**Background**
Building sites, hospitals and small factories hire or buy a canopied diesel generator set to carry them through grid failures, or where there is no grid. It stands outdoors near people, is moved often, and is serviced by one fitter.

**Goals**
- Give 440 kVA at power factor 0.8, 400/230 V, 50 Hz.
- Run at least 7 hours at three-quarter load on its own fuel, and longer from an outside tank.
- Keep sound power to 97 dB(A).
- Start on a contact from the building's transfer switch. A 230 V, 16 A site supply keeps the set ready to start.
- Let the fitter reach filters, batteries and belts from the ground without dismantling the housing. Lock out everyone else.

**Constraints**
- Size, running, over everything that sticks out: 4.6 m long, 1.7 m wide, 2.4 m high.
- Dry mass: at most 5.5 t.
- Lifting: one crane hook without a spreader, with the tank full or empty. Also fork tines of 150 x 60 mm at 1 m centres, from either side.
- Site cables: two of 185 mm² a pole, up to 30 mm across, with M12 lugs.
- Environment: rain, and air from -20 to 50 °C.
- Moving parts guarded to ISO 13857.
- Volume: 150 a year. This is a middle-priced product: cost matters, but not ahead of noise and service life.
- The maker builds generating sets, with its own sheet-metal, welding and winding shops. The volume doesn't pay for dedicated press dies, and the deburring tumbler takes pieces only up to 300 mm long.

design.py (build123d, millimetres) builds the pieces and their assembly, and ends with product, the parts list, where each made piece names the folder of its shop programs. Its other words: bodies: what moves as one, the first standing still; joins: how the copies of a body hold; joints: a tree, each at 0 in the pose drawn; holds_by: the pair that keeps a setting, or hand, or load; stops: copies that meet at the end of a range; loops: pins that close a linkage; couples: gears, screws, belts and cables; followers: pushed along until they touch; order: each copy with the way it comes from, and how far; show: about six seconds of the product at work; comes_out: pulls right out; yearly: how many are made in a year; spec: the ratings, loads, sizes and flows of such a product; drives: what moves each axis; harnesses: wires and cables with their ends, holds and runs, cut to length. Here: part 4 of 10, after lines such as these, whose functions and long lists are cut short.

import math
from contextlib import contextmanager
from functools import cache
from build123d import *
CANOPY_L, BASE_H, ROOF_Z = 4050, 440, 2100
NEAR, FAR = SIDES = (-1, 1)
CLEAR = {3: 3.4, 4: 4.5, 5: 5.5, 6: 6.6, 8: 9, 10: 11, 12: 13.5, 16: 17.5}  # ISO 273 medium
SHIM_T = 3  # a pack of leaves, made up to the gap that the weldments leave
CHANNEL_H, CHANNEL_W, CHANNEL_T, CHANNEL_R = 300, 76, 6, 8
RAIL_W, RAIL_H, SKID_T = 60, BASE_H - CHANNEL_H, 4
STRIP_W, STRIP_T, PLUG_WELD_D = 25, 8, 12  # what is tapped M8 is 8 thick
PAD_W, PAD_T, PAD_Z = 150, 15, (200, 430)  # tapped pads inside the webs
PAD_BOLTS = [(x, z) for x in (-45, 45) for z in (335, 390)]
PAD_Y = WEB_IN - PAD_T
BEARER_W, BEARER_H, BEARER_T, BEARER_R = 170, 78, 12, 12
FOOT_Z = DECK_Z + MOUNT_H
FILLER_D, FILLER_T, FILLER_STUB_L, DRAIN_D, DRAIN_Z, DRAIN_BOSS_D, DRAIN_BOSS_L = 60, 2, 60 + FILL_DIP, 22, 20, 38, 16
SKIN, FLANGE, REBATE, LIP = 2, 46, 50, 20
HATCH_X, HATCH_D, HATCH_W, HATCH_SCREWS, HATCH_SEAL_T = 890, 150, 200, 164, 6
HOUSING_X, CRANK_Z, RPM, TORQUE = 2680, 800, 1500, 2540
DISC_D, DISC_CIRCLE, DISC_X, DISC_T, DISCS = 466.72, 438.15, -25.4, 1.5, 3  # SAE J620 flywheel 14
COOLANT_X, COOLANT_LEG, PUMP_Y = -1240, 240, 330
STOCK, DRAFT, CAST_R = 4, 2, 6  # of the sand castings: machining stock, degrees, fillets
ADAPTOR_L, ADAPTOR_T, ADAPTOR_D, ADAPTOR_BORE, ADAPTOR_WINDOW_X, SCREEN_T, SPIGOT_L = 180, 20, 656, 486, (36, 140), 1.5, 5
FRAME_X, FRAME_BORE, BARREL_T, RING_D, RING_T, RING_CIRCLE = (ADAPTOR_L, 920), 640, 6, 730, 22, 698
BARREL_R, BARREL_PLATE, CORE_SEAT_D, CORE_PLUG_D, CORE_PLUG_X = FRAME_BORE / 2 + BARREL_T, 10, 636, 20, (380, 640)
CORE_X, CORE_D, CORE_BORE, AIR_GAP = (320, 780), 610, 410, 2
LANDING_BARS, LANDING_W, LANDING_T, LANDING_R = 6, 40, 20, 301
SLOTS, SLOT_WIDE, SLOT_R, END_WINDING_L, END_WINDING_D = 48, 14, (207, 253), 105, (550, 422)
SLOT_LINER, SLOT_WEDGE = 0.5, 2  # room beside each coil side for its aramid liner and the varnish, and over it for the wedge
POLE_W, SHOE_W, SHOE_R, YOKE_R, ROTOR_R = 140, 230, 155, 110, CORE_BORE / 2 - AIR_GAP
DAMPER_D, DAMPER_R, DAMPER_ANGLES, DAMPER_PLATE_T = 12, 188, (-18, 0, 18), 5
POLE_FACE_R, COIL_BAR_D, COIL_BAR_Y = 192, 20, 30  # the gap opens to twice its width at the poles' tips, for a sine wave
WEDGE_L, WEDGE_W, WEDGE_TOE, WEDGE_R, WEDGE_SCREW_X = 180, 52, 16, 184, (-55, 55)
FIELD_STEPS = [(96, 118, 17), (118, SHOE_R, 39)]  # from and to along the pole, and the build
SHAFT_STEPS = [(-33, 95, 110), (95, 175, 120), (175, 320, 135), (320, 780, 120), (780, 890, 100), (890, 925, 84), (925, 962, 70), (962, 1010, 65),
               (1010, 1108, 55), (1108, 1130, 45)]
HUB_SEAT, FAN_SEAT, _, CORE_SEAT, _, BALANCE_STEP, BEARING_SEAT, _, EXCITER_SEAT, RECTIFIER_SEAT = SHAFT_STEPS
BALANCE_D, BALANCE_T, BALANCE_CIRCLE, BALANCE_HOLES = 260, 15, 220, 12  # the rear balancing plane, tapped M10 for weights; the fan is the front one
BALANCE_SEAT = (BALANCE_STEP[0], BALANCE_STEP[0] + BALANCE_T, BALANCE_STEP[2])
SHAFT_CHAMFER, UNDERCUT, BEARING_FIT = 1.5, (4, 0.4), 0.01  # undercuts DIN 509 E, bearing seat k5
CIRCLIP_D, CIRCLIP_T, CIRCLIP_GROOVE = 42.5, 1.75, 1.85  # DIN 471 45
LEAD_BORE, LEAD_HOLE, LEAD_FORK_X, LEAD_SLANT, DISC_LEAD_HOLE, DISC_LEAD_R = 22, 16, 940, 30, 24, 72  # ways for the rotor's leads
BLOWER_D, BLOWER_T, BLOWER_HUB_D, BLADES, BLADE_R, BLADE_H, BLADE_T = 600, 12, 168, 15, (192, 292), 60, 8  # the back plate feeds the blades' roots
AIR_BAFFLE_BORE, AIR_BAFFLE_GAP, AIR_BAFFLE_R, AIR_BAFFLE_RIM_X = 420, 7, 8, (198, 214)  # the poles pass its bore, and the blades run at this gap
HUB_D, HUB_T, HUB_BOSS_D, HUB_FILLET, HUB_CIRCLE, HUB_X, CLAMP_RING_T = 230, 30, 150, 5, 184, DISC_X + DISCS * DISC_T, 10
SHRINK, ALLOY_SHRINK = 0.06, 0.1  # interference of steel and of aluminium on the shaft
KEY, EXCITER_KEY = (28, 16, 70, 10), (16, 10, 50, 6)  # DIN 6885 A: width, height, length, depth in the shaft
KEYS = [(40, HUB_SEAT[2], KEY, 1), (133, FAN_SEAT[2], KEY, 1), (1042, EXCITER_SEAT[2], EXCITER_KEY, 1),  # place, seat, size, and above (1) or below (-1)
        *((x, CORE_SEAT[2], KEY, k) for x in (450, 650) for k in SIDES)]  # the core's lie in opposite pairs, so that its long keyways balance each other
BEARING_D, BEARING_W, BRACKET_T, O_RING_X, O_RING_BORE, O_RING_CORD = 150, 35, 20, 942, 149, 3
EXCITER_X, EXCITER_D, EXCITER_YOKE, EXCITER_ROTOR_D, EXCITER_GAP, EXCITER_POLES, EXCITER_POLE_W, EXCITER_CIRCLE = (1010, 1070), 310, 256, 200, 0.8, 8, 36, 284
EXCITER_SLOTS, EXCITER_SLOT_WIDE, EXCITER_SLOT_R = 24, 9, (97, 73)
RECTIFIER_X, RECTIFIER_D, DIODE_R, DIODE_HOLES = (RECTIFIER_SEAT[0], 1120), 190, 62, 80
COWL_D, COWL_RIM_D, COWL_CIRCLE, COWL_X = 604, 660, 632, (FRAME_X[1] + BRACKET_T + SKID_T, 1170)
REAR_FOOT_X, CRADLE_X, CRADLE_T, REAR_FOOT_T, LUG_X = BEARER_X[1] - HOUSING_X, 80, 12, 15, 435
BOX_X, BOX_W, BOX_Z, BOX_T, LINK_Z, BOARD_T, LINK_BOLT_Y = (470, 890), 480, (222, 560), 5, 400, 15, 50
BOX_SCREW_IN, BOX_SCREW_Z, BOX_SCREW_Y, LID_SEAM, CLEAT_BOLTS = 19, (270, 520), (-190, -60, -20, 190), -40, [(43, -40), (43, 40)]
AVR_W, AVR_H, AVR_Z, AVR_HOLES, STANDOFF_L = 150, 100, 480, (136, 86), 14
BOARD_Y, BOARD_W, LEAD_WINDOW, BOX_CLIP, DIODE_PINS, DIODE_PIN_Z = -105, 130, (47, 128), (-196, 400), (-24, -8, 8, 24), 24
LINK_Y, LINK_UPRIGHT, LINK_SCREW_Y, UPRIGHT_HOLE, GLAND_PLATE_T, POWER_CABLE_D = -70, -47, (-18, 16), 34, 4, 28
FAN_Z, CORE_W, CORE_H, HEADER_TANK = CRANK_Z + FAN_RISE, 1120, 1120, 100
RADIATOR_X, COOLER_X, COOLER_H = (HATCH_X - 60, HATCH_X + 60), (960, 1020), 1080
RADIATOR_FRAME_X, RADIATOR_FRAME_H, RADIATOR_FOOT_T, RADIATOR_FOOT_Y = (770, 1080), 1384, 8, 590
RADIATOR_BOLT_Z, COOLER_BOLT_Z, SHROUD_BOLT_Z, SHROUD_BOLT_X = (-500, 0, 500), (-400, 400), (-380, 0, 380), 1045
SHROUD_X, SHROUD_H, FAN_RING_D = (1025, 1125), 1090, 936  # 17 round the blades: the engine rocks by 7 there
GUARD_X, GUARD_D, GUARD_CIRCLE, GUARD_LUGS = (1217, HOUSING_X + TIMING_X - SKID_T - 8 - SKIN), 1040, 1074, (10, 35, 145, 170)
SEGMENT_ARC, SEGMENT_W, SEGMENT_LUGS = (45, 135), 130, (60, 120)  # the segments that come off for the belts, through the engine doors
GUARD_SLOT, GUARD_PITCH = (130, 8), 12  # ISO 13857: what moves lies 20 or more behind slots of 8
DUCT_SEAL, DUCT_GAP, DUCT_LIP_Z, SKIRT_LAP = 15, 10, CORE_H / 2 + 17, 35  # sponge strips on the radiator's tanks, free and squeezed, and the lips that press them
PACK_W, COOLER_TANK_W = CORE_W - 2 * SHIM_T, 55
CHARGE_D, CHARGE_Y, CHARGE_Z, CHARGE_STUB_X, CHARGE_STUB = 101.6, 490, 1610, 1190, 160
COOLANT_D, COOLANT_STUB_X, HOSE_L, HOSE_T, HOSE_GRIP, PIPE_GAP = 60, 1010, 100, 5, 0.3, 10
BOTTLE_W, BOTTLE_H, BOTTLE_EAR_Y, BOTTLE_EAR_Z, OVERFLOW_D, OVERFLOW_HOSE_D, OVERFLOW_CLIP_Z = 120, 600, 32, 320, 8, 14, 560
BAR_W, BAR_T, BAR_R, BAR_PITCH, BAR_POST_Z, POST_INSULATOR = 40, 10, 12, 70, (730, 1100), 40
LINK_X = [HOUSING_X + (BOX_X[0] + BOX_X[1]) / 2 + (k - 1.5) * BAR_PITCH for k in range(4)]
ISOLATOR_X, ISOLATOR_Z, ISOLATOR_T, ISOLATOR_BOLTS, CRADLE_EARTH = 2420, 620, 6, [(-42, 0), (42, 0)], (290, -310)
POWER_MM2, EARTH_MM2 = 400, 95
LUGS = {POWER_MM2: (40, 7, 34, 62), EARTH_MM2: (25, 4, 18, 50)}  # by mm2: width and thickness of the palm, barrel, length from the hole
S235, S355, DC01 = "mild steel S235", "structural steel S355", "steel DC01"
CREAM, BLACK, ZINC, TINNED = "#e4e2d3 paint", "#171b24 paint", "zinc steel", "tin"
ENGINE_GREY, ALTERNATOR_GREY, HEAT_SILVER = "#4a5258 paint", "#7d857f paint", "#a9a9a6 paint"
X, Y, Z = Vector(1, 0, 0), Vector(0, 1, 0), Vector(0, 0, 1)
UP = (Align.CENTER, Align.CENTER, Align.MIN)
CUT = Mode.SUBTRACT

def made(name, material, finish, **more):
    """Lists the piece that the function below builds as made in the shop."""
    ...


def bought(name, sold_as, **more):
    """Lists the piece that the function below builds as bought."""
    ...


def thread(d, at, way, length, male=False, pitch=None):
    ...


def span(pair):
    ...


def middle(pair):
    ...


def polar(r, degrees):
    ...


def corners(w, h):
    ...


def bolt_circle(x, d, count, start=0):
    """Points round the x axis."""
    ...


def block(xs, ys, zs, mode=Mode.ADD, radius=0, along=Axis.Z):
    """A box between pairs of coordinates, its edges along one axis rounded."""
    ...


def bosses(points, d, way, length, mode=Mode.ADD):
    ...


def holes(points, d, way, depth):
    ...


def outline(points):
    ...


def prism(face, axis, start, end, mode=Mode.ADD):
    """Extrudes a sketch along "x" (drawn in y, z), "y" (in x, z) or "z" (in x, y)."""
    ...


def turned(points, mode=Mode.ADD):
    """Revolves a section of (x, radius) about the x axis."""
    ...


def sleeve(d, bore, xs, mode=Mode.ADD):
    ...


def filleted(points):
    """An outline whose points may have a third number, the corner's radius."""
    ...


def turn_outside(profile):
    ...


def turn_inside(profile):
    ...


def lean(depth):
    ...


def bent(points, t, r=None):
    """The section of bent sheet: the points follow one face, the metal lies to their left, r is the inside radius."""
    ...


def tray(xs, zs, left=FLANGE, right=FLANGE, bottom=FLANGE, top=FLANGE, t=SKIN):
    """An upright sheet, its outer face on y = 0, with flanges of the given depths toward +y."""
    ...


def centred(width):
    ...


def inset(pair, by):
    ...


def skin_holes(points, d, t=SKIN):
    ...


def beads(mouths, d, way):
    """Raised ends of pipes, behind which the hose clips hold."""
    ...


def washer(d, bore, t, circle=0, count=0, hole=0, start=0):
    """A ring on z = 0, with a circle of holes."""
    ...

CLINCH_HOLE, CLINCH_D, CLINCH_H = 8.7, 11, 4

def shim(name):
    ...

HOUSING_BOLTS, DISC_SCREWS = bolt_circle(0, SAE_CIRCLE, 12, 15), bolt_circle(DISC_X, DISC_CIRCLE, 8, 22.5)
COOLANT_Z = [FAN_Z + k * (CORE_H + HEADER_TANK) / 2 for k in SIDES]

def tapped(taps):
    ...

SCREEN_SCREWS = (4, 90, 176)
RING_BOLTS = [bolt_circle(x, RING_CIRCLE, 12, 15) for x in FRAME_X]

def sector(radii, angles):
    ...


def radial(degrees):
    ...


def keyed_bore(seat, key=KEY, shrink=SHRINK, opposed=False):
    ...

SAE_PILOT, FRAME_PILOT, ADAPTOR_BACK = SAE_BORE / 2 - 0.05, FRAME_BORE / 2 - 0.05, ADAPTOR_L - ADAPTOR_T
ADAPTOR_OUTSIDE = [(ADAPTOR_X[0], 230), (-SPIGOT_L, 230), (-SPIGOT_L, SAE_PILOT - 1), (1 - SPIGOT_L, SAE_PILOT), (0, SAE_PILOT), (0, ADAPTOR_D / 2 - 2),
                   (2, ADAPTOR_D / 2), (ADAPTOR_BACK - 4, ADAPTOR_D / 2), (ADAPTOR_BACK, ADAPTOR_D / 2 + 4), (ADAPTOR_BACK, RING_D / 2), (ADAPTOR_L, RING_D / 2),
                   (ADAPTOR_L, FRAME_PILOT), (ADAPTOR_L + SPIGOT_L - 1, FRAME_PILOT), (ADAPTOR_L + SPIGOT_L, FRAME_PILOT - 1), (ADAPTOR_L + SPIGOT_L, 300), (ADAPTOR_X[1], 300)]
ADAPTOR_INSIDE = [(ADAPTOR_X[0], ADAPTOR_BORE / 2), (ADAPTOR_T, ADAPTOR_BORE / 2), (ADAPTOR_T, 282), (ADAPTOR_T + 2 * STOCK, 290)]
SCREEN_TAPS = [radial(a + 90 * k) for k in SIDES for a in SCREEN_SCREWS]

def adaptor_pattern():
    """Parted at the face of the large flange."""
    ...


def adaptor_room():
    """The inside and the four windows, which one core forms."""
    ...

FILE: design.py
@made("Adaptor", "ductile iron", ALTERNATOR_GREY)
def make_adaptor():
    """SAE 1 spigot to the frame's ring; the four windows let the cooling air out and the spanner in."""
    with BuildPart() as p:
        add(adaptor_pattern())
        turn_outside(ADAPTOR_OUTSIDE)
        add(adaptor_room(), mode=CUT)
        turn_inside(ADAPTOR_INSIDE)
        holes(HOUSING_BOLTS, CLEAR[10], X, ADAPTOR_T)
        holes(RING_BOLTS[0], CLEAR[12], -X, ADAPTOR_T)
        for out in SCREEN_TAPS:
            holes([X * middle(ADAPTOR_WINDOW_X) + out * ADAPTOR_D / 2], 6, -out, 25)
    return p.part


def rolled(d, t, xs):
    """A rolled shell with its seam underneath."""
    prism(sector((d / 2 - t, d / 2), inset((-90, 270), math.degrees(0.2 / d))), "x", *xs)


@made("Adaptor screen", DC01, ALTERNATOR_GREY)
def make_adaptor_screen():
    r, x = ADAPTOR_D / 2, middle(ADAPTOR_WINDOW_X)
    with BuildPart() as p:
        prism(sector((r, r + SCREEN_T), (91, 269)), "x", *inset(ADAPTOR_WINDOW_X, -8))
        with Locations(*[Plane(X * x + radial(a) * r, X, radial(a)) for start in (99, 189) for a in (start + 1.8 * k for k in range(41))]):
            with GridLocations(52, 0, 2, 1):
                Box(48, 7, 10, mode=CUT)
        for a in SCREEN_SCREWS:
            holes([X * x + radial(a + 90) * (r - 2)], CLEAR[6], radial(a + 90), 6)
    return p.part


BARREL_BORE = [(FRAME_X[0], FRAME_BORE / 2), (CORE_X[0] - 30, FRAME_BORE / 2), (CORE_X[0] - 10, CORE_SEAT_D / 2), (CORE_X[1], CORE_SEAT_D / 2)]
LANDING_BACK = [(x, (CORE_SEAT_D - 0.1) / 2 - under) for x, under in ((CORE_X[0] - 2, 0), (CORE_X[1] - 3, 0), (CORE_X[1] + 3, 1))]

def barrel_shell():
    with BuildPart() as p:
        rolled(2 * BARREL_R, BARREL_PLATE, inset(FRAME_X, RING_T))
        prism(sector((BARREL_R - 20, BARREL_R + 20), LEAD_WINDOW), "x", CORE_X[1] + 5, BOX_X[1] - 20, CUT)  # the leads rise here
        for out in (radial(360 * k / LANDING_BARS) for k in range(LANDING_BARS)):
            holes([X * x + out * BARREL_R for x in CORE_PLUG_X], CORE_PLUG_D, -out, 2 * BARREL_PLATE)
    return p.part


@made("Stator barrel", S235, ALTERNATOR_GREY)
def make_stator_barrel():
    """The welded frame is stress relieved; then both rings' pilots and the core's seat, with its lead-in and shoulder, are bored in one setting."""
    with BuildPart() as p:
        add(barrel_shell())
        turn_inside(BARREL_BORE)
    return p.part


@made("Stator ring", S235, ALTERNATOR_GREY)
def make_stator_ring():
    return washer(RING_D, FRAME_BORE, RING_T, RING_CIRCLE, 12, 12, 15)


@made("Landing bar", S235, ALTERNATOR_GREY)
def make_landing_bar():
    """Welded into a notch of the core's back, turned with it 0.1 under its seat, and plug welded through the barrel from outside; cooling air passes between the bars."""
    with BuildPart() as p:
        block(CORE_X, centred(LANDING_W), (LANDING_R, LANDING_R + LANDING_T))
        turn_outside(LANDING_BACK)
    return p.part


def slot_pattern(count, wide, radii, mode=Mode.ADD):
    with PolarLocations(middle(radii), count):
        Rectangle(span(radii), wide, mode=mode)


def winding_slots(count, wide, radii, liner=0, wedge=0, mode=Mode.ADD):
    """Slots with a round bottom, or what they hold; the radii are those of mouth and bottom."""
    (mouth, bottom), inward, half = radii, math.copysign(1, span(radii)), wide / 2 - liner
    top, foot = mouth + inward * wedge, bottom - inward * (wide / 2 - math.sqrt((wide / 2) ** 2 - half ** 2))
    sides = Wire.make_polygon([(foot, half), (top, half), (top, -half), (foot, -half)], close=False)
    slot = Face(Wire([*sides.edges(), Edge.make_three_point_arc((foot, -half), (bottom, 0), (foot, half))]))
    with PolarLocations(0, count):
        add(slot, mode=mode)


def slot_winding(count, wide, radii, xs, overhang, ends):
    """Round wires, fed in through the slots' mouths and wedged down onto their bottoms; liners and wedges aren't drawn."""
    with BuildPart() as p:
        with BuildSketch() as bars:
            winding_slots(count, wide, radii, SLOT_LINER, SLOT_WEDGE)
        prism(bars.sketch, "x", *inset(xs, -overhang / 3))
        sleeve(*ends, (xs[0] - overhang, xs[0] - overhang / 5))
        sleeve(*ends, (xs[1] + overhang / 5, xs[1] + overhang))
    return p.part


LAMINATION = "electrical steel M400-50A"  # the stacks are drawn solid


@made("Stator core", LAMINATION, "steel")
def make_stator_core():
    """The slots are skewed by one pitch against slot ripple, and drawn straight."""
    with BuildPart() as p:
        with BuildSketch(Plane.YZ.offset(CORE_X[0])):
            Circle(CORE_D / 2)
            Circle(CORE_BORE / 2, mode=CUT)
            winding_slots(SLOTS, SLOT_WIDE, SLOT_R, mode=CUT)
            slot_pattern(SLOTS, 4, (CORE_BORE / 2 - 1, SLOT_R[0] + 1), CUT)
            slot_pattern(LANDING_BARS, LANDING_W, (LANDING_R, BARREL_R), CUT)
        extrude(amount=span(CORE_X))
    return p.part


@made("Stator winding", "copper winding", "copper")
def make_stator_winding():
    """Star, two-thirds pitch, 8 conductors of 33 mm2 a slot, four paths. An auxiliary winding of 1.5 mm2 lies with L3 and feeds the regulator."""
    return slot_winding(SLOTS, SLOT_WIDE, SLOT_R, CORE_X, END_WINDING_L, END_WINDING_D)


@made("Cradle", S235, ALTERNATOR_GREY)
def make_cradle():
    sole = FOOT_Z + REAR_FOOT_T - CRANK_Z
    with BuildPart() as p:
        prism(outline([(-365, sole), (365, sole), (300, -170), (-300, -170)]), "x", *centred(CRADLE_T))
        holes([(-CRADLE_T, 0, 0)], 2 * BARREL_R, X, 2 * CRADLE_T)
        holes([(-CRADLE_T, k * CRADLE_EARTH[0], CRADLE_EARTH[1]) for k in SIDES], 12, X, 2 * CRADLE_T)
    return p.part


@made("Alternator foot", S235, ALTERNATOR_GREY)
def make_alternator_foot():
    with BuildPart() as p:
        block(centred(2 * CRADLE_X + 50), centred(150), (0, REAR_FOOT_T), radius=10)
        Hole(CLEAR[16] / 2)
    return p.part


@made("Alternator lug", S235, ALTERNATOR_GREY)
def make_alternator_lug():
    with BuildPart() as p:
        block(centred(REAR_FOOT_T), centred(110), (BARREL_R - 60, BARREL_R + 95), radius=45, along=Axis.X)
        holes([(-REAR_FOOT_T, 0, 0)], 2 * BARREL_R, X, 2 * REAR_FOOT_T)
        holes([(-REAR_FOOT_T, 0, BARREL_R + 45)], 44, X, 2 * REAR_FOOT_T)
    return p.part


def shaft_profile(grinding_stock=0):
    """(x, radius) from end to end: each step has a lead-in, and an undercut where it meets a shoulder."""
    sizes, (wide, deep), points = [0, *(d for *_, d in SHAFT_STEPS), 0], UNDERCUT, []
    for step, *neighbours in zip(SHAFT_STEPS, sizes, sizes[2:]):
        over = (BEARING_FIT / 2 + grinding_stock) * (step == BEARING_SEAT)
        undercut = [(0, 0), (deep, -deep), (wide / 2, -deep), (wide + wide / 2 * over / deep, over)]
        lead_in = [(0, -SHAFT_CHAMFER), (SHAFT_CHAMFER + over, over)]
        for end, k, neighbour in zip(step, (1, -1), neighbours):
            points += [(end + k * x, step[2] / 2 + r) for x, r in (undercut if neighbour > step[2] else lead_in)[::k]]
    return points


LEAD_WAYS, LEAD_BORE_L = [Vector(polar(1, 180 + k * LEAD_SLANT)) for k in SIDES], SHAFT_STEPS[-1][1] - LEAD_FORK_X + 30


@made("Rotor shaft", "steel C45", "steel")
def make_rotor_shaft():
    """The field leads pass under the bearing in a bore that forks toward the poles."""
    floor = SHAFT_STEPS[-1][1] - LEAD_BORE_L
    with BuildPart() as p:
        turned([(SHAFT_STEPS[0][0], 0), *shaft_profile(), (SHAFT_STEPS[-1][1], 0)])
        sleeve(RECTIFIER_D, CIRCLIP_D, (RECTIFIER_X[1], RECTIFIER_X[1] + CIRCLIP_GROOVE), CUT)
        for x, d, (wide, _, length, sunk), k in KEYS:
            with BuildSketch(Plane((x, 0, k * d / 2), X, Z * k)):
                SlotOverall(length, wide)
            extrude(amount=-sunk, mode=CUT)
        holes([(SHAFT_STEPS[-1][1], 0, 0)], LEAD_BORE, -X, LEAD_BORE_L)
        turned([(floor, 0), (floor, LEAD_BORE / 2), (floor - 0.3 * LEAD_BORE, 0)], CUT)
        for way in LEAD_WAYS:
            holes([X * LEAD_FORK_X + way * 5], LEAD_HOLE, way, 115)
    return p.part


def parallel_key(wide, high, length, sunk):
    with BuildPart() as p:
        with BuildSketch(Plane.XY.offset(-sunk)):
            SlotOverall(length, wide)
        extrude(amount=high)
    return p.part


@bought("Shaft key", "parallel key DIN 6885 A 28 x 16 x 70", material="steel C45", finish="steel", grams=225)
def make_shaft_key():
    return parallel_key(*KEY)


@bought("Exciter key", "parallel key DIN 6885 A 16 x 10 x 50", material="steel C45", finish="steel", grams=58)
def make_exciter_key():
    return parallel_key(*EXCITER_KEY)


@bought("Rectifier circlip", "external circlip DIN 471 45 x 1.75", material="spring steel", finish="blackened steel", grams=8, flexible=True)
def make_rectifier_circlip():
    r = CIRCLIP_D / 2
    with BuildPart() as p:
        with BuildSketch():
            add([sector((r, r + 4.7), (5, 355)), sector((r, r + 6.7), (5, 20)), sector((r, r + 6.7), (340, 355))])
            with Locations(*[polar(r + 3.5, 12 * k) for k in SIDES]):
                Circle(1.25, mode=CUT)
        extrude(amount=CIRCLIP_T)
    return p.part


DAMPERS = [polar(DAMPER_R, 90 * k + a) for k in range(4) for a in DAMPER_ANGLES]
COIL_BARS = [Vector(SHOE_R + COIL_BAR_D / 2, j * COIL_BAR_Y).rotate(Axis.Z, 90 * k) for k in range(4) for j in SIDES]
POLE_GAPS = [radial(45 + 90 * k) for k in range(4)]


def pole_cross(under=0):
    """The outline of the four poles, or one that stays a little inside it."""
    half, r = SHOE_W / 2 - under, POLE_FACE_R - under / 2
    tip = ROTOR_R - POLE_FACE_R + math.sqrt(r ** 2 - half ** 2)
    back = Wire.make_polygon([(tip, half), (SHOE_R, half), (SHOE_R, -half), (tip, -half)], close=False)
    shoe = Face(Wire([*back.edges(), Edge.make_three_point_arc((tip, -half), (ROTOR_R - under / 2, 0), (tip, half))]))
    slot_pattern(4, POLE_W - 2 * under, (0, SHOE_R))
    add([shoe.rotate(Axis.Z, 90 * k) for k in range(4)])
    Rectangle(2 * YOKE_R - under, 2 * YOKE_R - under, rotation=45)
    with Locations(*COIL_BARS):
        Circle(COIL_BAR_D / 2 + 0.15, mode=CUT)
    with Locations(*DAMPERS):
        Circle(DAMPER_D / 2 + 0.05, mode=CUT)


def pole_stack(stock=0):
    with BuildSketch() as sheet:
        pole_cross()
    with BuildPart() as p:
        prism(sheet.sketch, "x", *CORE_X)
        keyed_bore(CORE_SEAT, shrink=SHRINK + 2 * stock, opposed=True)
    return p.part


@made("Rotor core", LAMINATION, "steel")
def make_rotor_core():
    with BuildPart() as p:
        add(pole_stack())
        for out in POLE_GAPS:
            holes([X * (middle(CORE_X) + x) + out * YOKE_R for x in WEDGE_SCREW_X], 8, -out, 24)
    return p.part


@made("Damper plate", "aluminium 1350", "aluminium")
def make_damper_plate():
    """It shorts the damper bars."""
    with BuildSketch() as sheet:
        pole_cross(DAMPER_PLATE_T)
        Circle(POLE_W / 2, mode=CUT)
    with BuildPart() as p:
        prism(sheet.sketch, "z", 0, DAMPER_PLATE_T)
    return p.part


DAMPER_L = span(CORE_X) + 2 * DAMPER_PLATE_T + 6
COIL_BAR_L = span(CORE_X) + 2 * (DAMPER_PLATE_T + FIELD_STEPS[-1][2])


@made("Damper bar", "aluminium 1350", "aluminium")
def make_damper_bar():
    with BuildPart() as p:
        Cylinder(DAMPER_D / 2, DAMPER_L)
    return p.part


@made("Coil support bar", "steel C45", "steel")
def make_coil_support_bar():
    """Two pass through each pole shoe, and their glass-taped ends hold the end turns in: 170 MPa at 120% speed."""
    with BuildPart() as p:
        Cylinder(COIL_BAR_D / 2, COIL_BAR_L)
    return p.part


WEDGE_APEX = (POLE_W / 2 + FIELD_STEPS[-1][2]) * math.sqrt(2)  # where the flanks of two coils would meet
WEDGE_SECTION = [(k * y, z) for k in (1, -1) for y, z in [(WEDGE_TOE / 2, WEDGE_APEX + WEDGE_TOE / 2), (WEDGE_W / 2, WEDGE_APEX + WEDGE_W / 2), (WEDGE_W / 2, WEDGE_R)][::k]]


@made("Coil wedge", "aluminium 6061-T6", "aluminium")
def make_coil_wedge():
    """It holds the flanks of two field coils against centrifugal force; the aramid paper under it is drawn as part of the coils."""
    with BuildPart() as p:
        prism(outline(WEDGE_SECTION), "x", *centred(WEDGE_L))
        holes([(x, 0, WEDGE_R) for x in WEDGE_SCREW_X], CLEAR[8], -Z, WEDGE_R)
    return p.part


def pole_coil(xs, wide, steps, corner=0):
    with BuildPart() as p:
        for low, high, build in steps:
            block(inset(xs, -build - corner), centred(wide + 2 * build), (low, high), radius=build + corner)
        block(inset(xs, -corner), centred(wide), (0, steps[-1][1]), CUT, corner)
    return p.part


@made("Field coil", "copper winding", "copper")
def make_field_coil():
    """120 turns of 11 mm2 strip, 60 A, insulated and varnished to class H."""
    return pole_coil(CORE_X, POLE_W, FIELD_STEPS, 5)


def hub_bore(xs, d, stock=0, face=0):
    """A bore with a lead-in at each end; a casting's hub is also faced out to a radius."""
    (x0, x1), r = xs, d / 2
    bore = [(x0, r + 1), (x0 + 1, r), (x1 - 1, r), (x1, r + 1)]
    return [(x0 - stock, face), (x0, face), *bore, (x1, face), (x1 + stock, face)] if stock else bore


def balance_blank():
    with BuildPart() as p:
        sleeve(BALANCE_D, BALANCE_SEAT[2] - STOCK, BALANCE_SEAT[:2])
        holes(bolt_circle(BALANCE_SEAT[0], BALANCE_CIRCLE, BALANCE_HOLES), 10, X, BALANCE_T)
    return p.part


@made("Balance ring", S235, "blackened steel")
def make_balance_ring():
    """Shrunk on against a shoulder; 200 g in one hole correct 22 kg mm."""
    with BuildPart() as p:
        add(balance_blank())
        turn_inside(hub_bore(BALANCE_SEAT[:2], BALANCE_SEAT[2] - SHRINK))
    return p.part


BLOWER_X = FAN_SEAT[0] + 2  # its back, where the mould parts
BLOWER_INSIDE = hub_bore(FAN_SEAT[:2], FAN_SEAT[2] - ALLOY_SHRINK, STOCK, BLOWER_HUB_D / 2 + 20)
BLOWER_OUTSIDE = [(BLOWER_X - 2 * STOCK, BLOWER_D / 2), (BLOWER_X + BLADE_H, BLOWER_D / 2)]
BLOWER_WEIGHTS = bolt_circle(BLOWER_X, sum(BLADE_R), BLADES, 180 / BLADES)  # a hole between each two blades, for balance weights


def blower_casting():
    (x0, x1), bore, hub, rim, web = inset(FAN_SEAT, -STOCK), FAN_SEAT[2] / 2 - STOCK, BLOWER_HUB_D / 2, BLOWER_D / 2 + STOCK, BLOWER_X + BLOWER_T
    with BuildPart() as blade:
        with BuildSketch(Plane.YZ.offset(web)), Locations((middle(BLADE_R), 0)):
            SlotOverall(span(BLADE_R), BLADE_T)
        extrude(amount=BLADE_H, taper=0.75 * DRAFT)
    with BuildPart() as p:
        revolve(filleted([(x0, bore), (x0, hub + 4), (BLOWER_X, hub + 12, CAST_R), (BLOWER_X, rim + lean(BLOWER_T)), (web, rim), (web, hub + lean(x1 - web), 2 * CAST_R),
                          (x1, hub, 3), (x1, bore), (BLOWER_X, bore - lean(x1 - x0))]), Axis.X)
        add([blade.part.rotate(Axis.X, k * 360 / BLADES) for k in range(BLADES)])
        roots = p.edges().filter_by_position(Axis.X, web - 0.01, web + 0.01)
        fillet([edge for edge in roots if edge.length < span(BLADE_R)], 3)
    return p.part


@made("Alternator fan", "aluminium A356", "aluminium")
def make_alternator_fan():
    with BuildPart() as p:
        add(blower_casting())
        turn_outside(BLOWER_OUTSIDE)
        turn_inside(BLOWER_INSIDE)
        keyed_bore(FAN_SEAT, shrink=ALLOY_SHRINK)
        holes(BLOWER_WEIGHTS, CLEAR[8], X, BLOWER_T)
    return p.part


AIR_BAFFLE_X = BLOWER_X + BLOWER_T + BLADE_H + AIR_BAFFLE_GAP  # its face toward the fan
AIR_BAFFLE_OUTSIDE = [(AIR_BAFFLE_BORE / 2, 0), (BLADE_R[1], 0), *((FRAME_PILOT, x - AIR_BAFFLE_X) for x in AIR_BAFFLE_RIM_X)]


@made("Air baffle", DC01, ALTERNATOR_GREY)
def make_air_baffle():
    """It parts the fan's outlet from its eye, so that the fan draws between the poles and along the core's back. Spun, and stitch welded into the frame from the fan's side."""
    with BuildPart() as p:
        with BuildSketch(Plane.XZ):
            add(bent(AIR_BAFFLE_OUTSIDE, SKIN, AIR_BAFFLE_R))
        revolve(axis=Axis.Z)
    return p.part


HUB_SCREWS = bolt_circle(HUB_X, HUB_CIRCLE, 8, 22.5)


@made("Drive hub", "ductile iron", "blackened steel")
def make_drive_hub():
    x0, x1, rim, boss = HUB_X, HUB_SEAT[1], HUB_D / 2, HUB_BOSS_D / 2
    with BuildPart() as p:
        revolve(filleted([(x0, 0), (x0, rim - 1), (x0 + 1, rim), (x0 + HUB_T - 1, rim), (x0 + HUB_T, rim - 1), (x0 + HUB_T, boss, HUB_FILLET),
                          (x1 - 1, boss), (x1, boss - 1), (x1, 0)]), Axis.X)
        turn_inside(hub_bore((x0, x1), HUB_SEAT[2] - SHRINK))
        keyed_bore(HUB_SEAT)
        holes(HUB_SCREWS, 16, X, HUB_T)
    return p.part


@made("Drive disc", S355, "blackened steel")
def make_drive_disc():
    with BuildPart() as p:
        add(washer(DISC_D - 0.1, HUB_SEAT[2] + 0.1, DISC_T, DISC_CIRCLE, 8, CLEAR[12], 22.5))  # SAE J620 size 14
        with PolarLocations(HUB_CIRCLE / 2, 8, 22.5):
            Hole(CLEAR[16] / 2)
    return p.part


@made("Disc clamp ring", S355, "blackened steel")
def make_disc_clamp_ring():
    return washer(HUB_D, HUB_SEAT[2] + 1, CLAMP_RING_T, HUB_CIRCLE, 8, CLEAR[16], 22.5)


ROTOR_BEARING = "sealed ball bearing 6314-2RS C3, 70 x 150 x 35, greased for life"


@bought("Rotor bearing inner ring", ROTOR_BEARING, material="bearing steel 100Cr6", finish="steel", grams=750)
def make_rotor_bearing_inner_ring():
    return washer(95.6, BEARING_SEAT[2], BEARING_W)


@bought("Rotor bearing outer ring", ROTOR_BEARING, material="bearing steel 100Cr6", finish="steel", grams=1850)
def make_rotor_bearing_outer_ring():
    return washer(BEARING_D, 96.2, BEARING_W)


@bought("Bearing O-ring", f"ORING {O_RING_BORE}x{O_RING_CORD}")
def make_bearing_o_ring():
    """It keeps the floating outer ring from creeping round."""
    with BuildPart() as p:
        Torus((O_RING_BORE + O_RING_CORD) / 2, O_RING_CORD / 2)
    return p.part


BRACKET_WEB = (FRAME_X[1] + 4, FRAME_X[1] + 16)  # the mould parts at its front
BRACKET_X = (FRAME_X[1] - SPIGOT_L, FRAME_X[1] + BRACKET_T)
BEARING_FLOOR = BEARING_SEAT[0] + BEARING_W + 3
BRACKET_OUTSIDE = [(BRACKET_X[0] - STOCK, 280), (BRACKET_X[0], 280), (BRACKET_X[0], FRAME_PILOT - 1), (BRACKET_X[0] + 1, FRAME_PILOT), (FRAME_X[1], FRAME_PILOT),
                   (FRAME_X[1], RING_D / 2 - 1), (FRAME_X[1] + 1, RING_D / 2), (BRACKET_X[1] - 1, RING_D / 2), (BRACKET_X[1], RING_D / 2 - 1), (BRACKET_X[1], 280),
                   (BRACKET_X[1] + 2 * STOCK, 280)]
BRACKET_INSIDE = [(BRACKET_X[0] - STOCK, 120), (BRACKET_X[0], 120), (BRACKET_X[0], BEARING_D / 2 + 1), (BRACKET_X[0] + 3, BEARING_D / 2),
                  (BEARING_FLOOR, BEARING_D / 2), (BEARING_FLOOR, 66), (BEARING_FLOOR + 12, 66)]
EXCITER_SCREWS = bolt_circle(EXCITER_X[0], EXCITER_CIRCLE, 4)
COWL_SCREWS = bolt_circle(BRACKET_X[1], COWL_CIRCLE, 4)


def bracket_casting():
    """A rim and a hub on four spokes, each with a post for the exciter."""
    (x0, x1), (front, back), rim, top = inset(BRACKET_X, -STOCK), BRACKET_WEB, RING_D / 2 + STOCK, BEARING_FLOOR + 10
    post = EXCITER_X[0] + STOCK - back
    with BuildPart() as opening:
        for x, more in ((front, 0), (back + 1, 1)):
            with BuildSketch(Plane.YZ.offset(x)) as section:
                add(sector((165 - more, 276 + more), inset((10, 80), -more / 4)))
                fillet(section.vertices(), 16)
        loft(ruled=True)
    with BuildPart() as p:
        revolve(filleted([(x0, 62), (x0, 100), (front, 103, CAST_R), (front, 298, CAST_R), (x0, 304), (x0, FRAME_PILOT + STOCK), (FRAME_X[1] - STOCK, FRAME_PILOT + 3 * STOCK, CAST_R),
                          (FRAME_X[1] - STOCK, rim), (front, rim + 1), (x1, rim), (x1, 294), (back, 286, CAST_R), (back, 103, CAST_R), (top, 98, STOCK), (top, 62), (front, 60)]), Axis.X)
        with Locations(*[Plane((back, y, z), z_dir=X) for _, y, z in EXCITER_SCREWS]):
            Cone(14 + lean(post), 14, post, align=UP)
        fillet([edge for edge in p.edges().filter_by(GeomType.CIRCLE).filter_by_position(Axis.X, back - 0.01, back + 0.01) if edge.radius < 20], CAST_R)
        add([opening.part.rotate(Axis.X, 90 * k) for k in range(4)], mode=CUT)
    return p.part


@made("End bracket", "cast iron", ALTERNATOR_GREY)
def make_end_bracket():
    """The bearing floats in its H7 bore: the crankshaft's thrust bearing places the rotor."""
    with BuildPart() as p:
        add(bracket_casting())
        turn_outside(BRACKET_OUTSIDE)
        turn_inside(BRACKET_INSIDE)
        sleeve(O_RING_BORE + 2 * O_RING_CORD, O_RING_BORE, (O_RING_X - 2, O_RING_X + 2), CUT)
        holes(EXCITER_SCREWS, 40, X, STOCK)
        holes(EXCITER_SCREWS, 8, -X, 26)
        holes(COWL_SCREWS, 6, -X, 16)
        holes(RING_BOLTS[1], CLEAR[12], X, BRACKET_T)
    return p.part


@made("Exciter stator core", LAMINATION, "steel")
def make_exciter_stator_core():
    r = EXCITER_ROTOR_D / 2
    with BuildPart() as p:
        with BuildSketch(Plane.YZ.offset(EXCITER_X[0])):
            Circle(EXCITER_D / 2)
            Circle(EXCITER_YOKE / 2, mode=CUT)
            slot_pattern(EXCITER_POLES, EXCITER_POLE_W, (r, EXCITER_YOKE / 2 + 2))
            slot_pattern(EXCITER_POLES, EXCITER_POLE_W + 20, (r - 8, r + 6))
            Circle(r + EXCITER_GAP, mode=CUT)
            with PolarLocations(EXCITER_CIRCLE / 2, 4):
                Circle(4.2, mode=CUT)
        extrude(amount=span(EXCITER_X))
    return p.part


@made("Exciter field coil", "copper winding", "copper")
def make_exciter_field_coil():
    return pole_coil(EXCITER_X, EXCITER_POLE_W, [(EXCITER_ROTOR_D / 2 + 6, EXCITER_YOKE / 2 - 5, 14)])


def armature_stack(stock=0):
    with BuildPart() as p:
        with BuildSketch(Plane.YZ.offset(EXCITER_X[0])):
            Circle(EXCITER_ROTOR_D / 2)
            winding_slots(EXCITER_SLOTS, EXCITER_SLOT_WIDE, EXCITER_SLOT_R, mode=CUT)
            slot_pattern(EXCITER_SLOTS, 3, (EXCITER_SLOT_R[0] - 1, EXCITER_ROTOR_D / 2 + 1), CUT)
        extrude(amount=span(EXCITER_X))
        keyed_bore(EXCITER_SEAT, EXCITER_KEY, SHRINK + 2 * stock)
    return p.part


@made("Exciter rotor core", LAMINATION, "steel")
def make_exciter_rotor_core():
    return armature_stack()


@made("Exciter rotor winding", "copper winding", "copper")
def make_exciter_rotor_winding():
    return slot_winding(EXCITER_SLOTS, EXCITER_SLOT_WIDE, EXCITER_SLOT_R, EXCITER_X, 30, (192, 136))


SPACER_TUBE, SPACER_L = (68, 6), RECTIFIER_X[0] - EXCITER_X[1]


@made("Exciter spacer", S235, ZINC)
def make_exciter_spacer():
    """Between the rectifier disc and the exciter's core, which it keeps against its shoulder."""
    d, t = SPACER_TUBE
    return washer(d, d - 2 * t, SPACER_L)


DIODE_SCREWS = [(RECTIFIER_X[1], y, z) for y, z in corners(DIODE_HOLES, 2 * DIODE_R)]


@made("Rectifier disc", "aluminium 6061-T6", "aluminium")
def make_rectifier_disc():
    with BuildPart() as p:
        sleeve(RECTIFIER_D, RECTIFIER_SEAT[2] - ALLOY_SHRINK, RECTIFIER_X)
        holes(DIODE_SCREWS, 6, -X, span(RECTIFIER_X))
        holes(bolt_circle(RECTIFIER_X[0], 2 * DISC_LEAD_R, 2), DISC_LEAD_HOLE, X, span(RECTIFIER_X))
    return p.part


@bought("Diode module", "three-diode module 100 A 1600 V with varistor, 93 x 20", material="PBT-GF30", finish="black plastic", grams=110)
def make_diode_module():
    with BuildPart() as p:
        Box(93, 20, 6, align=UP)
        Box(64, 20, 30, align=UP)
        holes([(x, 0, 0) for x in centred(DIODE_HOLES)], 6.3, Z, 6)
        holes([(x, 0, 30) for x in DIODE_PINS], 7, -Z, 2)
        holes([(x, -10, DIODE_PIN_Z) for x in DIODE_PINS], 5, Y, 12)
    return p.part


@made("Cowl flange", S235, ALTERNATOR_GREY)
def make_cowl_flange():
    return washer(COWL_RIM_D, COWL_D - 12, SKID_T, COWL_CIRCLE, len(COWL_SCREWS), CLEAR[6])


@made("Cowl drum", DC01, ALTERNATOR_GREY)
def make_cowl_drum():
    with BuildPart() as p:
        rolled(COWL_D, SKIN, COWL_X)
    return p.part


@made("Cowl lug", S235, ALTERNATOR_GREY)
def make_cowl_lug():
    with BuildPart() as p:
        block((-CHANNEL_T, 0), (COWL_D / 2 - 5, COWL_RIM_D / 2), centred(36))
        holes([(0, 0, 0)], COWL_D, -X, CHANNEL_T)
        holes([Y * COWL_CIRCLE / 2], 6, -X, CHANNEL_T)
    return p.part


def guard_slots(radii, fields):
    return [sector((r, r + GUARD_SLOT[1]), inset(angles, math.degrees(5 / r))) for r in range(*radii, GUARD_PITCH) for angles in fields]


@made("Cowl grille", DC01, ALTERNATOR_GREY)
def make_cowl_grille():
    """With its four screws out it slides aside, and the rotating diodes lie open."""
    with BuildPart() as p:
        with BuildSketch():
            Circle(COWL_RIM_D / 2)
            with PolarLocations(COWL_CIRCLE / 2, 4, 45):
                Circle(CLEAR[6] / 2, mode=CUT)
            add(guard_slots((120, COWL_D // 2 - 10), [(a, a + 60) for a in range(0, 360, 60)]), mode=CUT)
        extrude(amount=SKIN)
    return p.part


def box_end(way):
    tray(centred(BOX_W), BOX_Z, 30, 30, 0, 30, BOX_T)
    holes([(0, 0, 0)], 2 * BARREL_R, Y, BOX_T)
    block(centred(BOX_W), (0, 30), (0, BOX_Z[0] + 9), CUT)
    for k in SIDES:
        holes([(k * BOX_W / 2, BOX_SCREW_IN, z) for z in BOX_SCREW_Z], 5, X * -k, BOX_T)
    holes([(way * y, BOX_SCREW_IN, BOX_Z[1]) for y in BOX_SCREW_Y], 5, -Z, BOX_T)


@made("Terminal box front", S235, ALTERNATOR_GREY)
def make_terminal_box_front():
    with BuildPart() as p:
        box_end(-1)
    return p.part


@made("Terminal box back", S235, ALTERNATOR_GREY)
def make_terminal_box_back():
    with BuildPart() as p:
        box_end(1)
        skin_holes([(y, AVR_Z + z) for y, z in corners(*AVR_HOLES)], 7.1, BOX_T)
        skin_holes([BOX_CLIP], 5, BOX_T)
    return p.part


@made("Terminal box side", DC01, ALTERNATOR_GREY)
def make_terminal_box_side():
    with BuildPart() as p:
        block(centred(span(BOX_X)), (0, SKIN), BOX_Z)
        skin_holes([(x, z) for x in inset(centred(span(BOX_X)), BOX_SCREW_IN) for z in BOX_SCREW_Z], CLEAR[5])
    return p.part


def box_top(ys, t):
    block(BOX_X, ys, (0, t), radius=3)
    holes([(x, y, 0) for x in inset(BOX_X, BOX_SCREW_IN) for y in BOX_SCREW_Y if ys[0] < y < ys[1]], CLEAR[5], Z, t)


def gland_plate(name):
    """Aluminium, so that no steel closes round a single phase."""
    return made(name, "aluminium 5052-H32", "aluminium")


LUG_AXIS = LUGS[POWER_MM2][2] / 2  # from the face that a lug lies on
BOX_GLANDS = [(x - HOUSING_X, LINK_Y + LINK_UPRIGHT + LUG_AXIS, GLAND_PLATE_T) for x in LINK_X]
GLAND_THREAD = {6: 16, 14: 25, POWER_CABLE_D: 40}


@gland_plate("Terminal box gland plate")
def make_terminal_box_gland_plate():
    with BuildPart() as p:
        box_top((-BOX_W / 2 - SKIN, LID_SEAM), GLAND_PLATE_T)
        holes(BOX_GLANDS, GLAND_THREAD[POWER_CABLE_D] + 0.3, -Z, GLAND_PLATE_T)  # gland holes M40, EN 62444
    return p.part


@made("Terminal box lid", DC01, ALTERNATOR_GREY)
def make_terminal_box_lid():
    with BuildPart() as p:
        box_top((LID_SEAM, BOX_W / 2 + SKIN), SKIN)
    return p.part


@made("Terminal board cleat", S235, ALTERNATOR_GREY)
def make_terminal_board_cleat():
    with BuildPart() as p:
        block((0, 56), centred(BOARD_W - 20), (-STRIP_T, 0))
        holes([(x, y, 0) for x, y in CLEAT_BOLTS], 8, -Z, STRIP_T)
    return p.part


BOARD_BOLTS = [(end - k * x, BOARD_Y + y) for end, k in zip(inset(BOX_X, BOX_T), SIDES) for x, y in CLEAT_BOLTS]
LINK_SCREWS = [(x - HOUSING_X, LINK_Y + y) for x in LINK_X for y in LINK_SCREW_Y]


@made("Terminal board", "GPO-3 laminate", "#9c3a2c plastic")
def make_terminal_board():
    with BuildPart() as p:
        block(inset(BOX_X, 33), (BOARD_Y - BOARD_W / 2, BOARD_Y + BOARD_W / 2), (-BOARD_T, 0), radius=5)
        holes([(x, y, 0) for x, y in BOARD_BOLTS + LINK_SCREWS], CLEAR[8], -Z, BOARD_T)
    return p.part


def copper(name):
    return made(name, "copper ETP", TINNED)


@copper("Terminal link")
def make_terminal_link():
    """Two screws of its own hold it to the board, and both lugs are bolted to it metal to metal."""
    back, eye = LINK_UPRIGHT - BAR_T, BAR_T + UPRIGHT_HOLE
    with BuildPart() as p:
        prism(bent([(back, eye + BAR_W / 2), (back, 0), (LINK_BOLT_Y + BAR_W / 2, 0)], BAR_T, BAR_R), "x", *centred(BAR_W))
        holes([Y * LINK_BOLT_Y], CLEAR[12], Z, BAR_T)
        holes([(0, back, eye)], CLEAR[12], Y, BAR_T)
        holes([Y * y for y in LINK_SCREW_Y], 8, Z, BAR_T)
        holes([(0, 0, 0)], 6, Z, BAR_T)
    return p.part


def lug_mouth(mm2):
    _, _, barrel, length = LUGS[mm2]
    return Vector(length, 0, barrel / 2)


def cable_lug(mm2):
    wide, thick, barrel, length = LUGS[mm2]
    with BuildPart() as p:
        block((-16, 28), centred(wide), (0, thick), radius=6)
        bosses([lug_mouth(mm2)], barrel - 0.2, -X, length - 20)
        Hole(6.5)
    return p.part


@bought("Power lug", "tubular cable lug 400 mm2, M12, narrow palm, crimped", material="copper", finish=TINNED, grams=165)
def make_power_lug():
    return cable_lug(POWER_MM2)


@bought("Earth lug", "tubular cable lug 95 mm2, M12, crimped", material="copper", finish=TINNED, grams=45)
def make_earth_lug():
    return cable_lug(EARTH_MM2)


@made("Regulator board", "FR4", "green")
def make_regulator_board():
    with BuildPart() as p:
        Box(AVR_W, AVR_H, 1.6, align=UP)
        holes([(x, y, 0) for x, y in corners(*AVR_HOLES)], 4.3, Z, 1.6)
    return p.part


@bought("Board standoff", f"STANDOFF M4x{STANDOFF_L}", finish=ZINC)
def make_board_standoff():
    return washer(7.1, 4, STANDOFF_L)


# ================================================================ cooling: heights from the fan's axis
RADIATOR_TAPS = [(10, [(HATCH_X, k * PACK_W / 2, z) for z in RADIATOR_BOLT_Z], Y * -k, 20) for k in SIDES]
COOLER_TAPS = [(10, [(middle(COOLER_X), k * PACK_W / 2, z) for z in COOLER_BOLT_Z], Y * -k, 20) for k in SIDES]
RADIATOR_STUBS = [(PUMP_Y, COOLANT_Z[0] - FAN_Z), (0, COOLANT_Z[1] - FAN_Z)]
COOLER_STUBS = [(k * CHARGE_Y, CHARGE_Z - FAN_Z) for k in SIDES]
RADIATOR_DRAIN = (COOLANT_STUB_X, PUMP_Y + 150, COOLANT_Z[0] - FAN_Z - 12)
OVERFLOW = (HATCH_X, -48, CORE_H / 2 + HEADER_TANK + 14)  # it points away from the exhaust pipe

@bought("Radiator", "brazed aluminium radiator, core 1114 x 1120 x 110, 160 kW, with 1 bar cap", material="aluminium 3003-H14", finish="#24262a paint",
        grams=68000, threads=[*tapped(RADIATOR_TAPS), thread(DRAIN_D, RADIATOR_DRAIN, -X, 20, pitch=1.5)])
def make_radiator():
    with BuildPart() as p:
        block(RADIATOR_X, centred(PACK_W), centred(CORE_H + 2 * HEADER_TANK), radius=15, along=Axis.Y)
        with BuildSketch(Plane.YZ.offset(RADIATOR_X[0])):  # air ways between the tubes
            with GridLocations(22, 0, 48, 1):
                Rectangle(11, CORE_H)
        extrude(amount=span(RADIATOR_X), mode=CUT)
        bosses([(HATCH_X, 0, CORE_H / 2 + HEADER_TANK)], 45, Z, 25)
        bosses([(HATCH_X, 0, CORE_H / 2 + HEADER_TANK + 25)], 68, Z, 14)
        bosses([OVERFLOW], OVERFLOW_D, Y, 30)
        holes([OVERFLOW], OVERFLOW_D - 2, Y, 40)
        bosses([(COOLANT_STUB_X, y, z) for y, z in RADIATOR_STUBS], COOLANT_D, -X, COOLANT_STUB_X - HATCH_X)
        beads([(COOLANT_STUB_X, y, z) for y, z in RADIATOR_STUBS], COOLANT_D, -X)
        holes([(COOLANT_STUB_X, y, z) for y, z in RADIATOR_STUBS], COOLANT_D - 4, -X, COOLANT_STUB_X - HATCH_X)
        bosses([RADIATOR_DRAIN], DRAIN_BOSS_D, -X, COOLANT_STUB_X - HATCH_X)
        holes([RADIATOR_DRAIN], DRAIN_D, -X, COOLANT_STUB_X - HATCH_X)
        for d, places, way, depth in RADIATOR_TAPS:
            holes(places, d, way, depth)
    return p.part


@bought("Charge cooler", "brazed aluminium charge-air cooler, core 1004 x 1070 x 60, 70 kW", material="aluminium 3003-H14", finish="aluminium",
        grams=36000, threads=tapped(COOLER_TAPS))
def make_charge_cooler():
    with BuildPart() as p:
        block(COOLER_X, centred(PACK_W), centred(COOLER_H))
        with BuildSketch(Plane.YZ.offset(COOLER_X[0])):  # air ways between the tubes
            with GridLocations(0, 22, 1, 49):
                Rectangle(PACK_W - 2 * COOLER_TANK_W, 11)
        extrude(amount=span(COOLER_X), mode=CUT)
        for k, (y, z) in zip(SIDES, COOLER_STUBS):  # narrow, deep tanks, which leave the radiator's face free
            block((COOLER_X[1], SHROUD_X[1] - 15), (k * (PACK_W / 2 - COOLER_TANK_W), k * (PACK_W / 2 - 12)), centred(COOLER_H - 10))
            bosses([(COOLER_X[0], y, z)], CHARGE_D + 4, X, SHROUD_X[1] - 15 - COOLER_X[0])
        bosses([(CHARGE_STUB_X, y, z) for y, z in COOLER_STUBS], CHARGE_D, -X, CHARGE_STUB_X - COOLER_X[1])
        beads([(CHARGE_STUB_X, y, z) for y, z in COOLER_STUBS], CHARGE_D, -X)
        holes([(CHARGE_STUB_X, y, z) for y, z in COOLER_STUBS], CHARGE_D - 6, -X, CHARGE_STUB_X - middle(COOLER_X))
        for d, places, way, depth in COOLER_TAPS:
            holes(places, d, way, depth)
    return p.part


BOTTLE_Y = -35  # its middle, from the ears
BOTTLE_SPOUT = (BOTTLE_W / 2, BOTTLE_Y, BOTTLE_H / 2 + 45)


@bought("Expansion bottle", "coolant recovery bottle 8 L with vented cap and dip tube", material="PP", finish="white plastic", grams=850)
def make_expansion_bottle():
    """The 59 L of coolant swell by 2.8 L: filled to 2.5 L cold, it keeps 2.5 L of air when hot."""
    with BuildPart() as p:
        block((0, 5), (BOTTLE_Y - 20, 14), centred(2 * BOTTLE_EAR_Z + 28), radius=10, along=Axis.X)
        bosses([(*BOTTLE_SPOUT[:2], BOTTLE_H / 2)], 52, Z, 20)
        for wall, mode in ((0, Mode.ADD), (2.5, CUT)):
            block(inset((0, BOTTLE_W), wall), inset((BOTTLE_Y, BOTTLE_Y), wall - BOTTLE_W / 2), centred(BOTTLE_H - 2 * wall), mode, 16 - wall)
        dip = BOTTLE_SPOUT[2] + BOTTLE_H / 2 - 15
        bosses([BOTTLE_SPOUT], OVERFLOW_D, -Z, dip)
        holes([BOTTLE_SPOUT], OVERFLOW_D - 2, -Z, dip)
        holes([(0, 0, k * BOTTLE_EAR_Z) for k in SIDES], CLEAR[6], X, 5)
    return p.part


CLIP_T, CLIP_REACH = 2, 11


def p_clip(d):
    """Its bolt stands at the origin, and its loop lies along x."""
    eye = (0, d / 2 + CLIP_REACH, d / 2 + CLIP_T)
    with BuildPart() as p:
        block(centred(15), (-8, eye[1]), (0, CLIP_T))
        bosses([Vector(eye) - X * 7.5], d + 2 * CLIP_T, X, 15)
        holes([Vector(eye) - X * 7.5], d, X, 15)
        Hole(CLEAR[6] / 2)
    return p.part


def lined_clip(d):
    return bought(f"P-clip {d}", f"rubber-lined P-clip {d} x 15, DIN 3016", material=ZINC, finish="black", grams=d)


@lined_clip(OVERFLOW_HOSE_D)
def make_p_clip_14():
    return p_clip(OVERFLOW_HOSE_D)


@lined_clip(6)
def make_p_clip_6():
    return p_clip(6)


@made("Radiator frame", S235, BLACK)
def make_radiator_frame():
    x0, x1 = RADIATOR_FRAME_X
    with BuildPart() as p:
        prism(bent([(x0, 50), (x0, 0), (x1, 0), (x1, 50)], SKID_T), "z", *centred(RADIATOR_FRAME_H))
        skin_holes([(HATCH_X, z) for z in RADIATOR_BOLT_Z] + [(middle(COOLER_X), z) for z in COOLER_BOLT_Z], CLEAR[10], SKID_T)
        skin_holes([(SHROUD_BOLT_X, z) for z in SHROUD_BOLT_Z], CLEAR[6], SKID_T)
        holes([(x1, BOTTLE_EAR_Y, k * z) for k in SIDES for z in (BOTTLE_EAR_Z, OVERFLOW_CLIP_Z)], CLEAR[6], -X, SKID_T)
    return p.part


@shim("Core shim")
def make_core_shim():
    with BuildPart() as p:
        Box(40, SHIM_T, COOLER_H)
        holes([(0, -SHIM_T / 2, z) for z in RADIATOR_BOLT_Z + COOLER_BOLT_Z], CLEAR[10], Y, SHIM_T)
    return p.part


@made("Radiator apron", S235, BLACK)
def make_radiator_apron():
    """It closes the duct from the bulkhead's seal to the radiator's tank."""
    deep, inner, outer = RADIATOR_X[0] - DUCT_GAP - RADIATOR_FRAME_X[0], CORE_H / 2, CORE_H / 2 + HEADER_TANK
    with BuildPart() as p:
        prism(bent([(LIP, outer), (0, outer), (0, inner), (deep, inner), (deep, DUCT_LIP_Z)], SKIN), "y", *centred(CORE_W))
    return p.part


@bought("Duct seal", "self-adhesive EPDM sponge strip 15 x 15, 1.12 m", material="foam EPDM", finish="black", grams=40)
def make_duct_seal():
    with BuildPart() as p:
        block((0, DUCT_SEAL), centred(CORE_W), centred(DUCT_SEAL))
    return p.part


RADIATOR_FOOT_BOLTS = [(x, PAD_Y - RADIATOR_FOOT_Y) for x in (-45, 45)]


@made("Radiator foot", S235, BLACK)
def make_radiator_foot():
    with BuildPart() as p:
        block(centred(2 * (HATCH_X - RADIATOR_FRAME_X[0])), (25, PAD_Y - CORE_W / 2), (0, RADIATOR_FOOT_T))
        holes([(x, y, 0) for x, y in RADIATOR_FOOT_BOLTS], CLEAR[12], Z, RADIATOR_FOOT_T)
    return p.part


@made("Radiator bracket", S235, BLACK)
def make_radiator_bracket():
    with BuildPart() as p:
        prism(bent([(95, BASE_H), (0, BASE_H), (0, CHANNEL_H + 10)], BEARER_T, BEARER_R), "x", *centred(PAD_W))
        skin_holes(PAD_BOLTS, CLEAR[12], BEARER_T)
        holes([(x, y, BASE_H) for x, y in RADIATOR_FOOT_BOLTS], 12, -Z, BEARER_T)
    return p.part


@made("Fan shroud", DC01, BLACK)
def make_fan_shroud():
    """Its corners are welded shut."""
    with BuildPart() as p:
        tray(centred(CORE_W), centred(SHROUD_H), *[span(SHROUD_X)] * 4)
        skin_holes([(0, 0)], FAN_RING_D - 2 * SKIN)
        skin_holes(COOLER_STUBS, CHARGE_D + 4)
        holes([(-CORE_W / 2, SHROUD_X[1] - SHROUD_BOLT_X, z) for z in SHROUD_BOLT_Z], CLINCH_HOLE, X, CORE_W)
    return p.part


@made("Shroud skirt", DC01, BLACK)
def make_shroud_skirt():
    """It carries the shroud on past the charge cooler to the radiator's tank, one above and one below."""
    lip = RADIATOR_X[1] + DUCT_GAP
    with BuildPart() as p:
        prism(bent([(lip, DUCT_LIP_Z), (lip, SHROUD_H / 2), (SHROUD_X[0] + SKIRT_LAP, SHROUD_H / 2)], SKIN), "y", *centred(CORE_W - 1))
    return p.part


@made("Fan ring", DC01, BLACK)
def make_fan_ring():
    with BuildPart() as p:
        rolled(FAN_RING_D, SKIN, (SHROUD_X[1], GUARD_X[0] - SKIN))
    return p.part


GUARD_BOLTS = [polar(GUARD_CIRCLE / 2, a - 90 * k) for k in SIDES for a in GUARD_LUGS + SEGMENT_LUGS]


@made("Fan ring flange", DC01, BLACK)
def make_fan_ring_flange():
    with BuildPart() as p:
        add(washer(GUARD_CIRCLE + 30, FAN_RING_D - 2 * SKIN, SKIN))
        holes([(y, z, 0) for y, z in GUARD_BOLTS], CLINCH_HOLE, Z, SKIN)
    return p.part
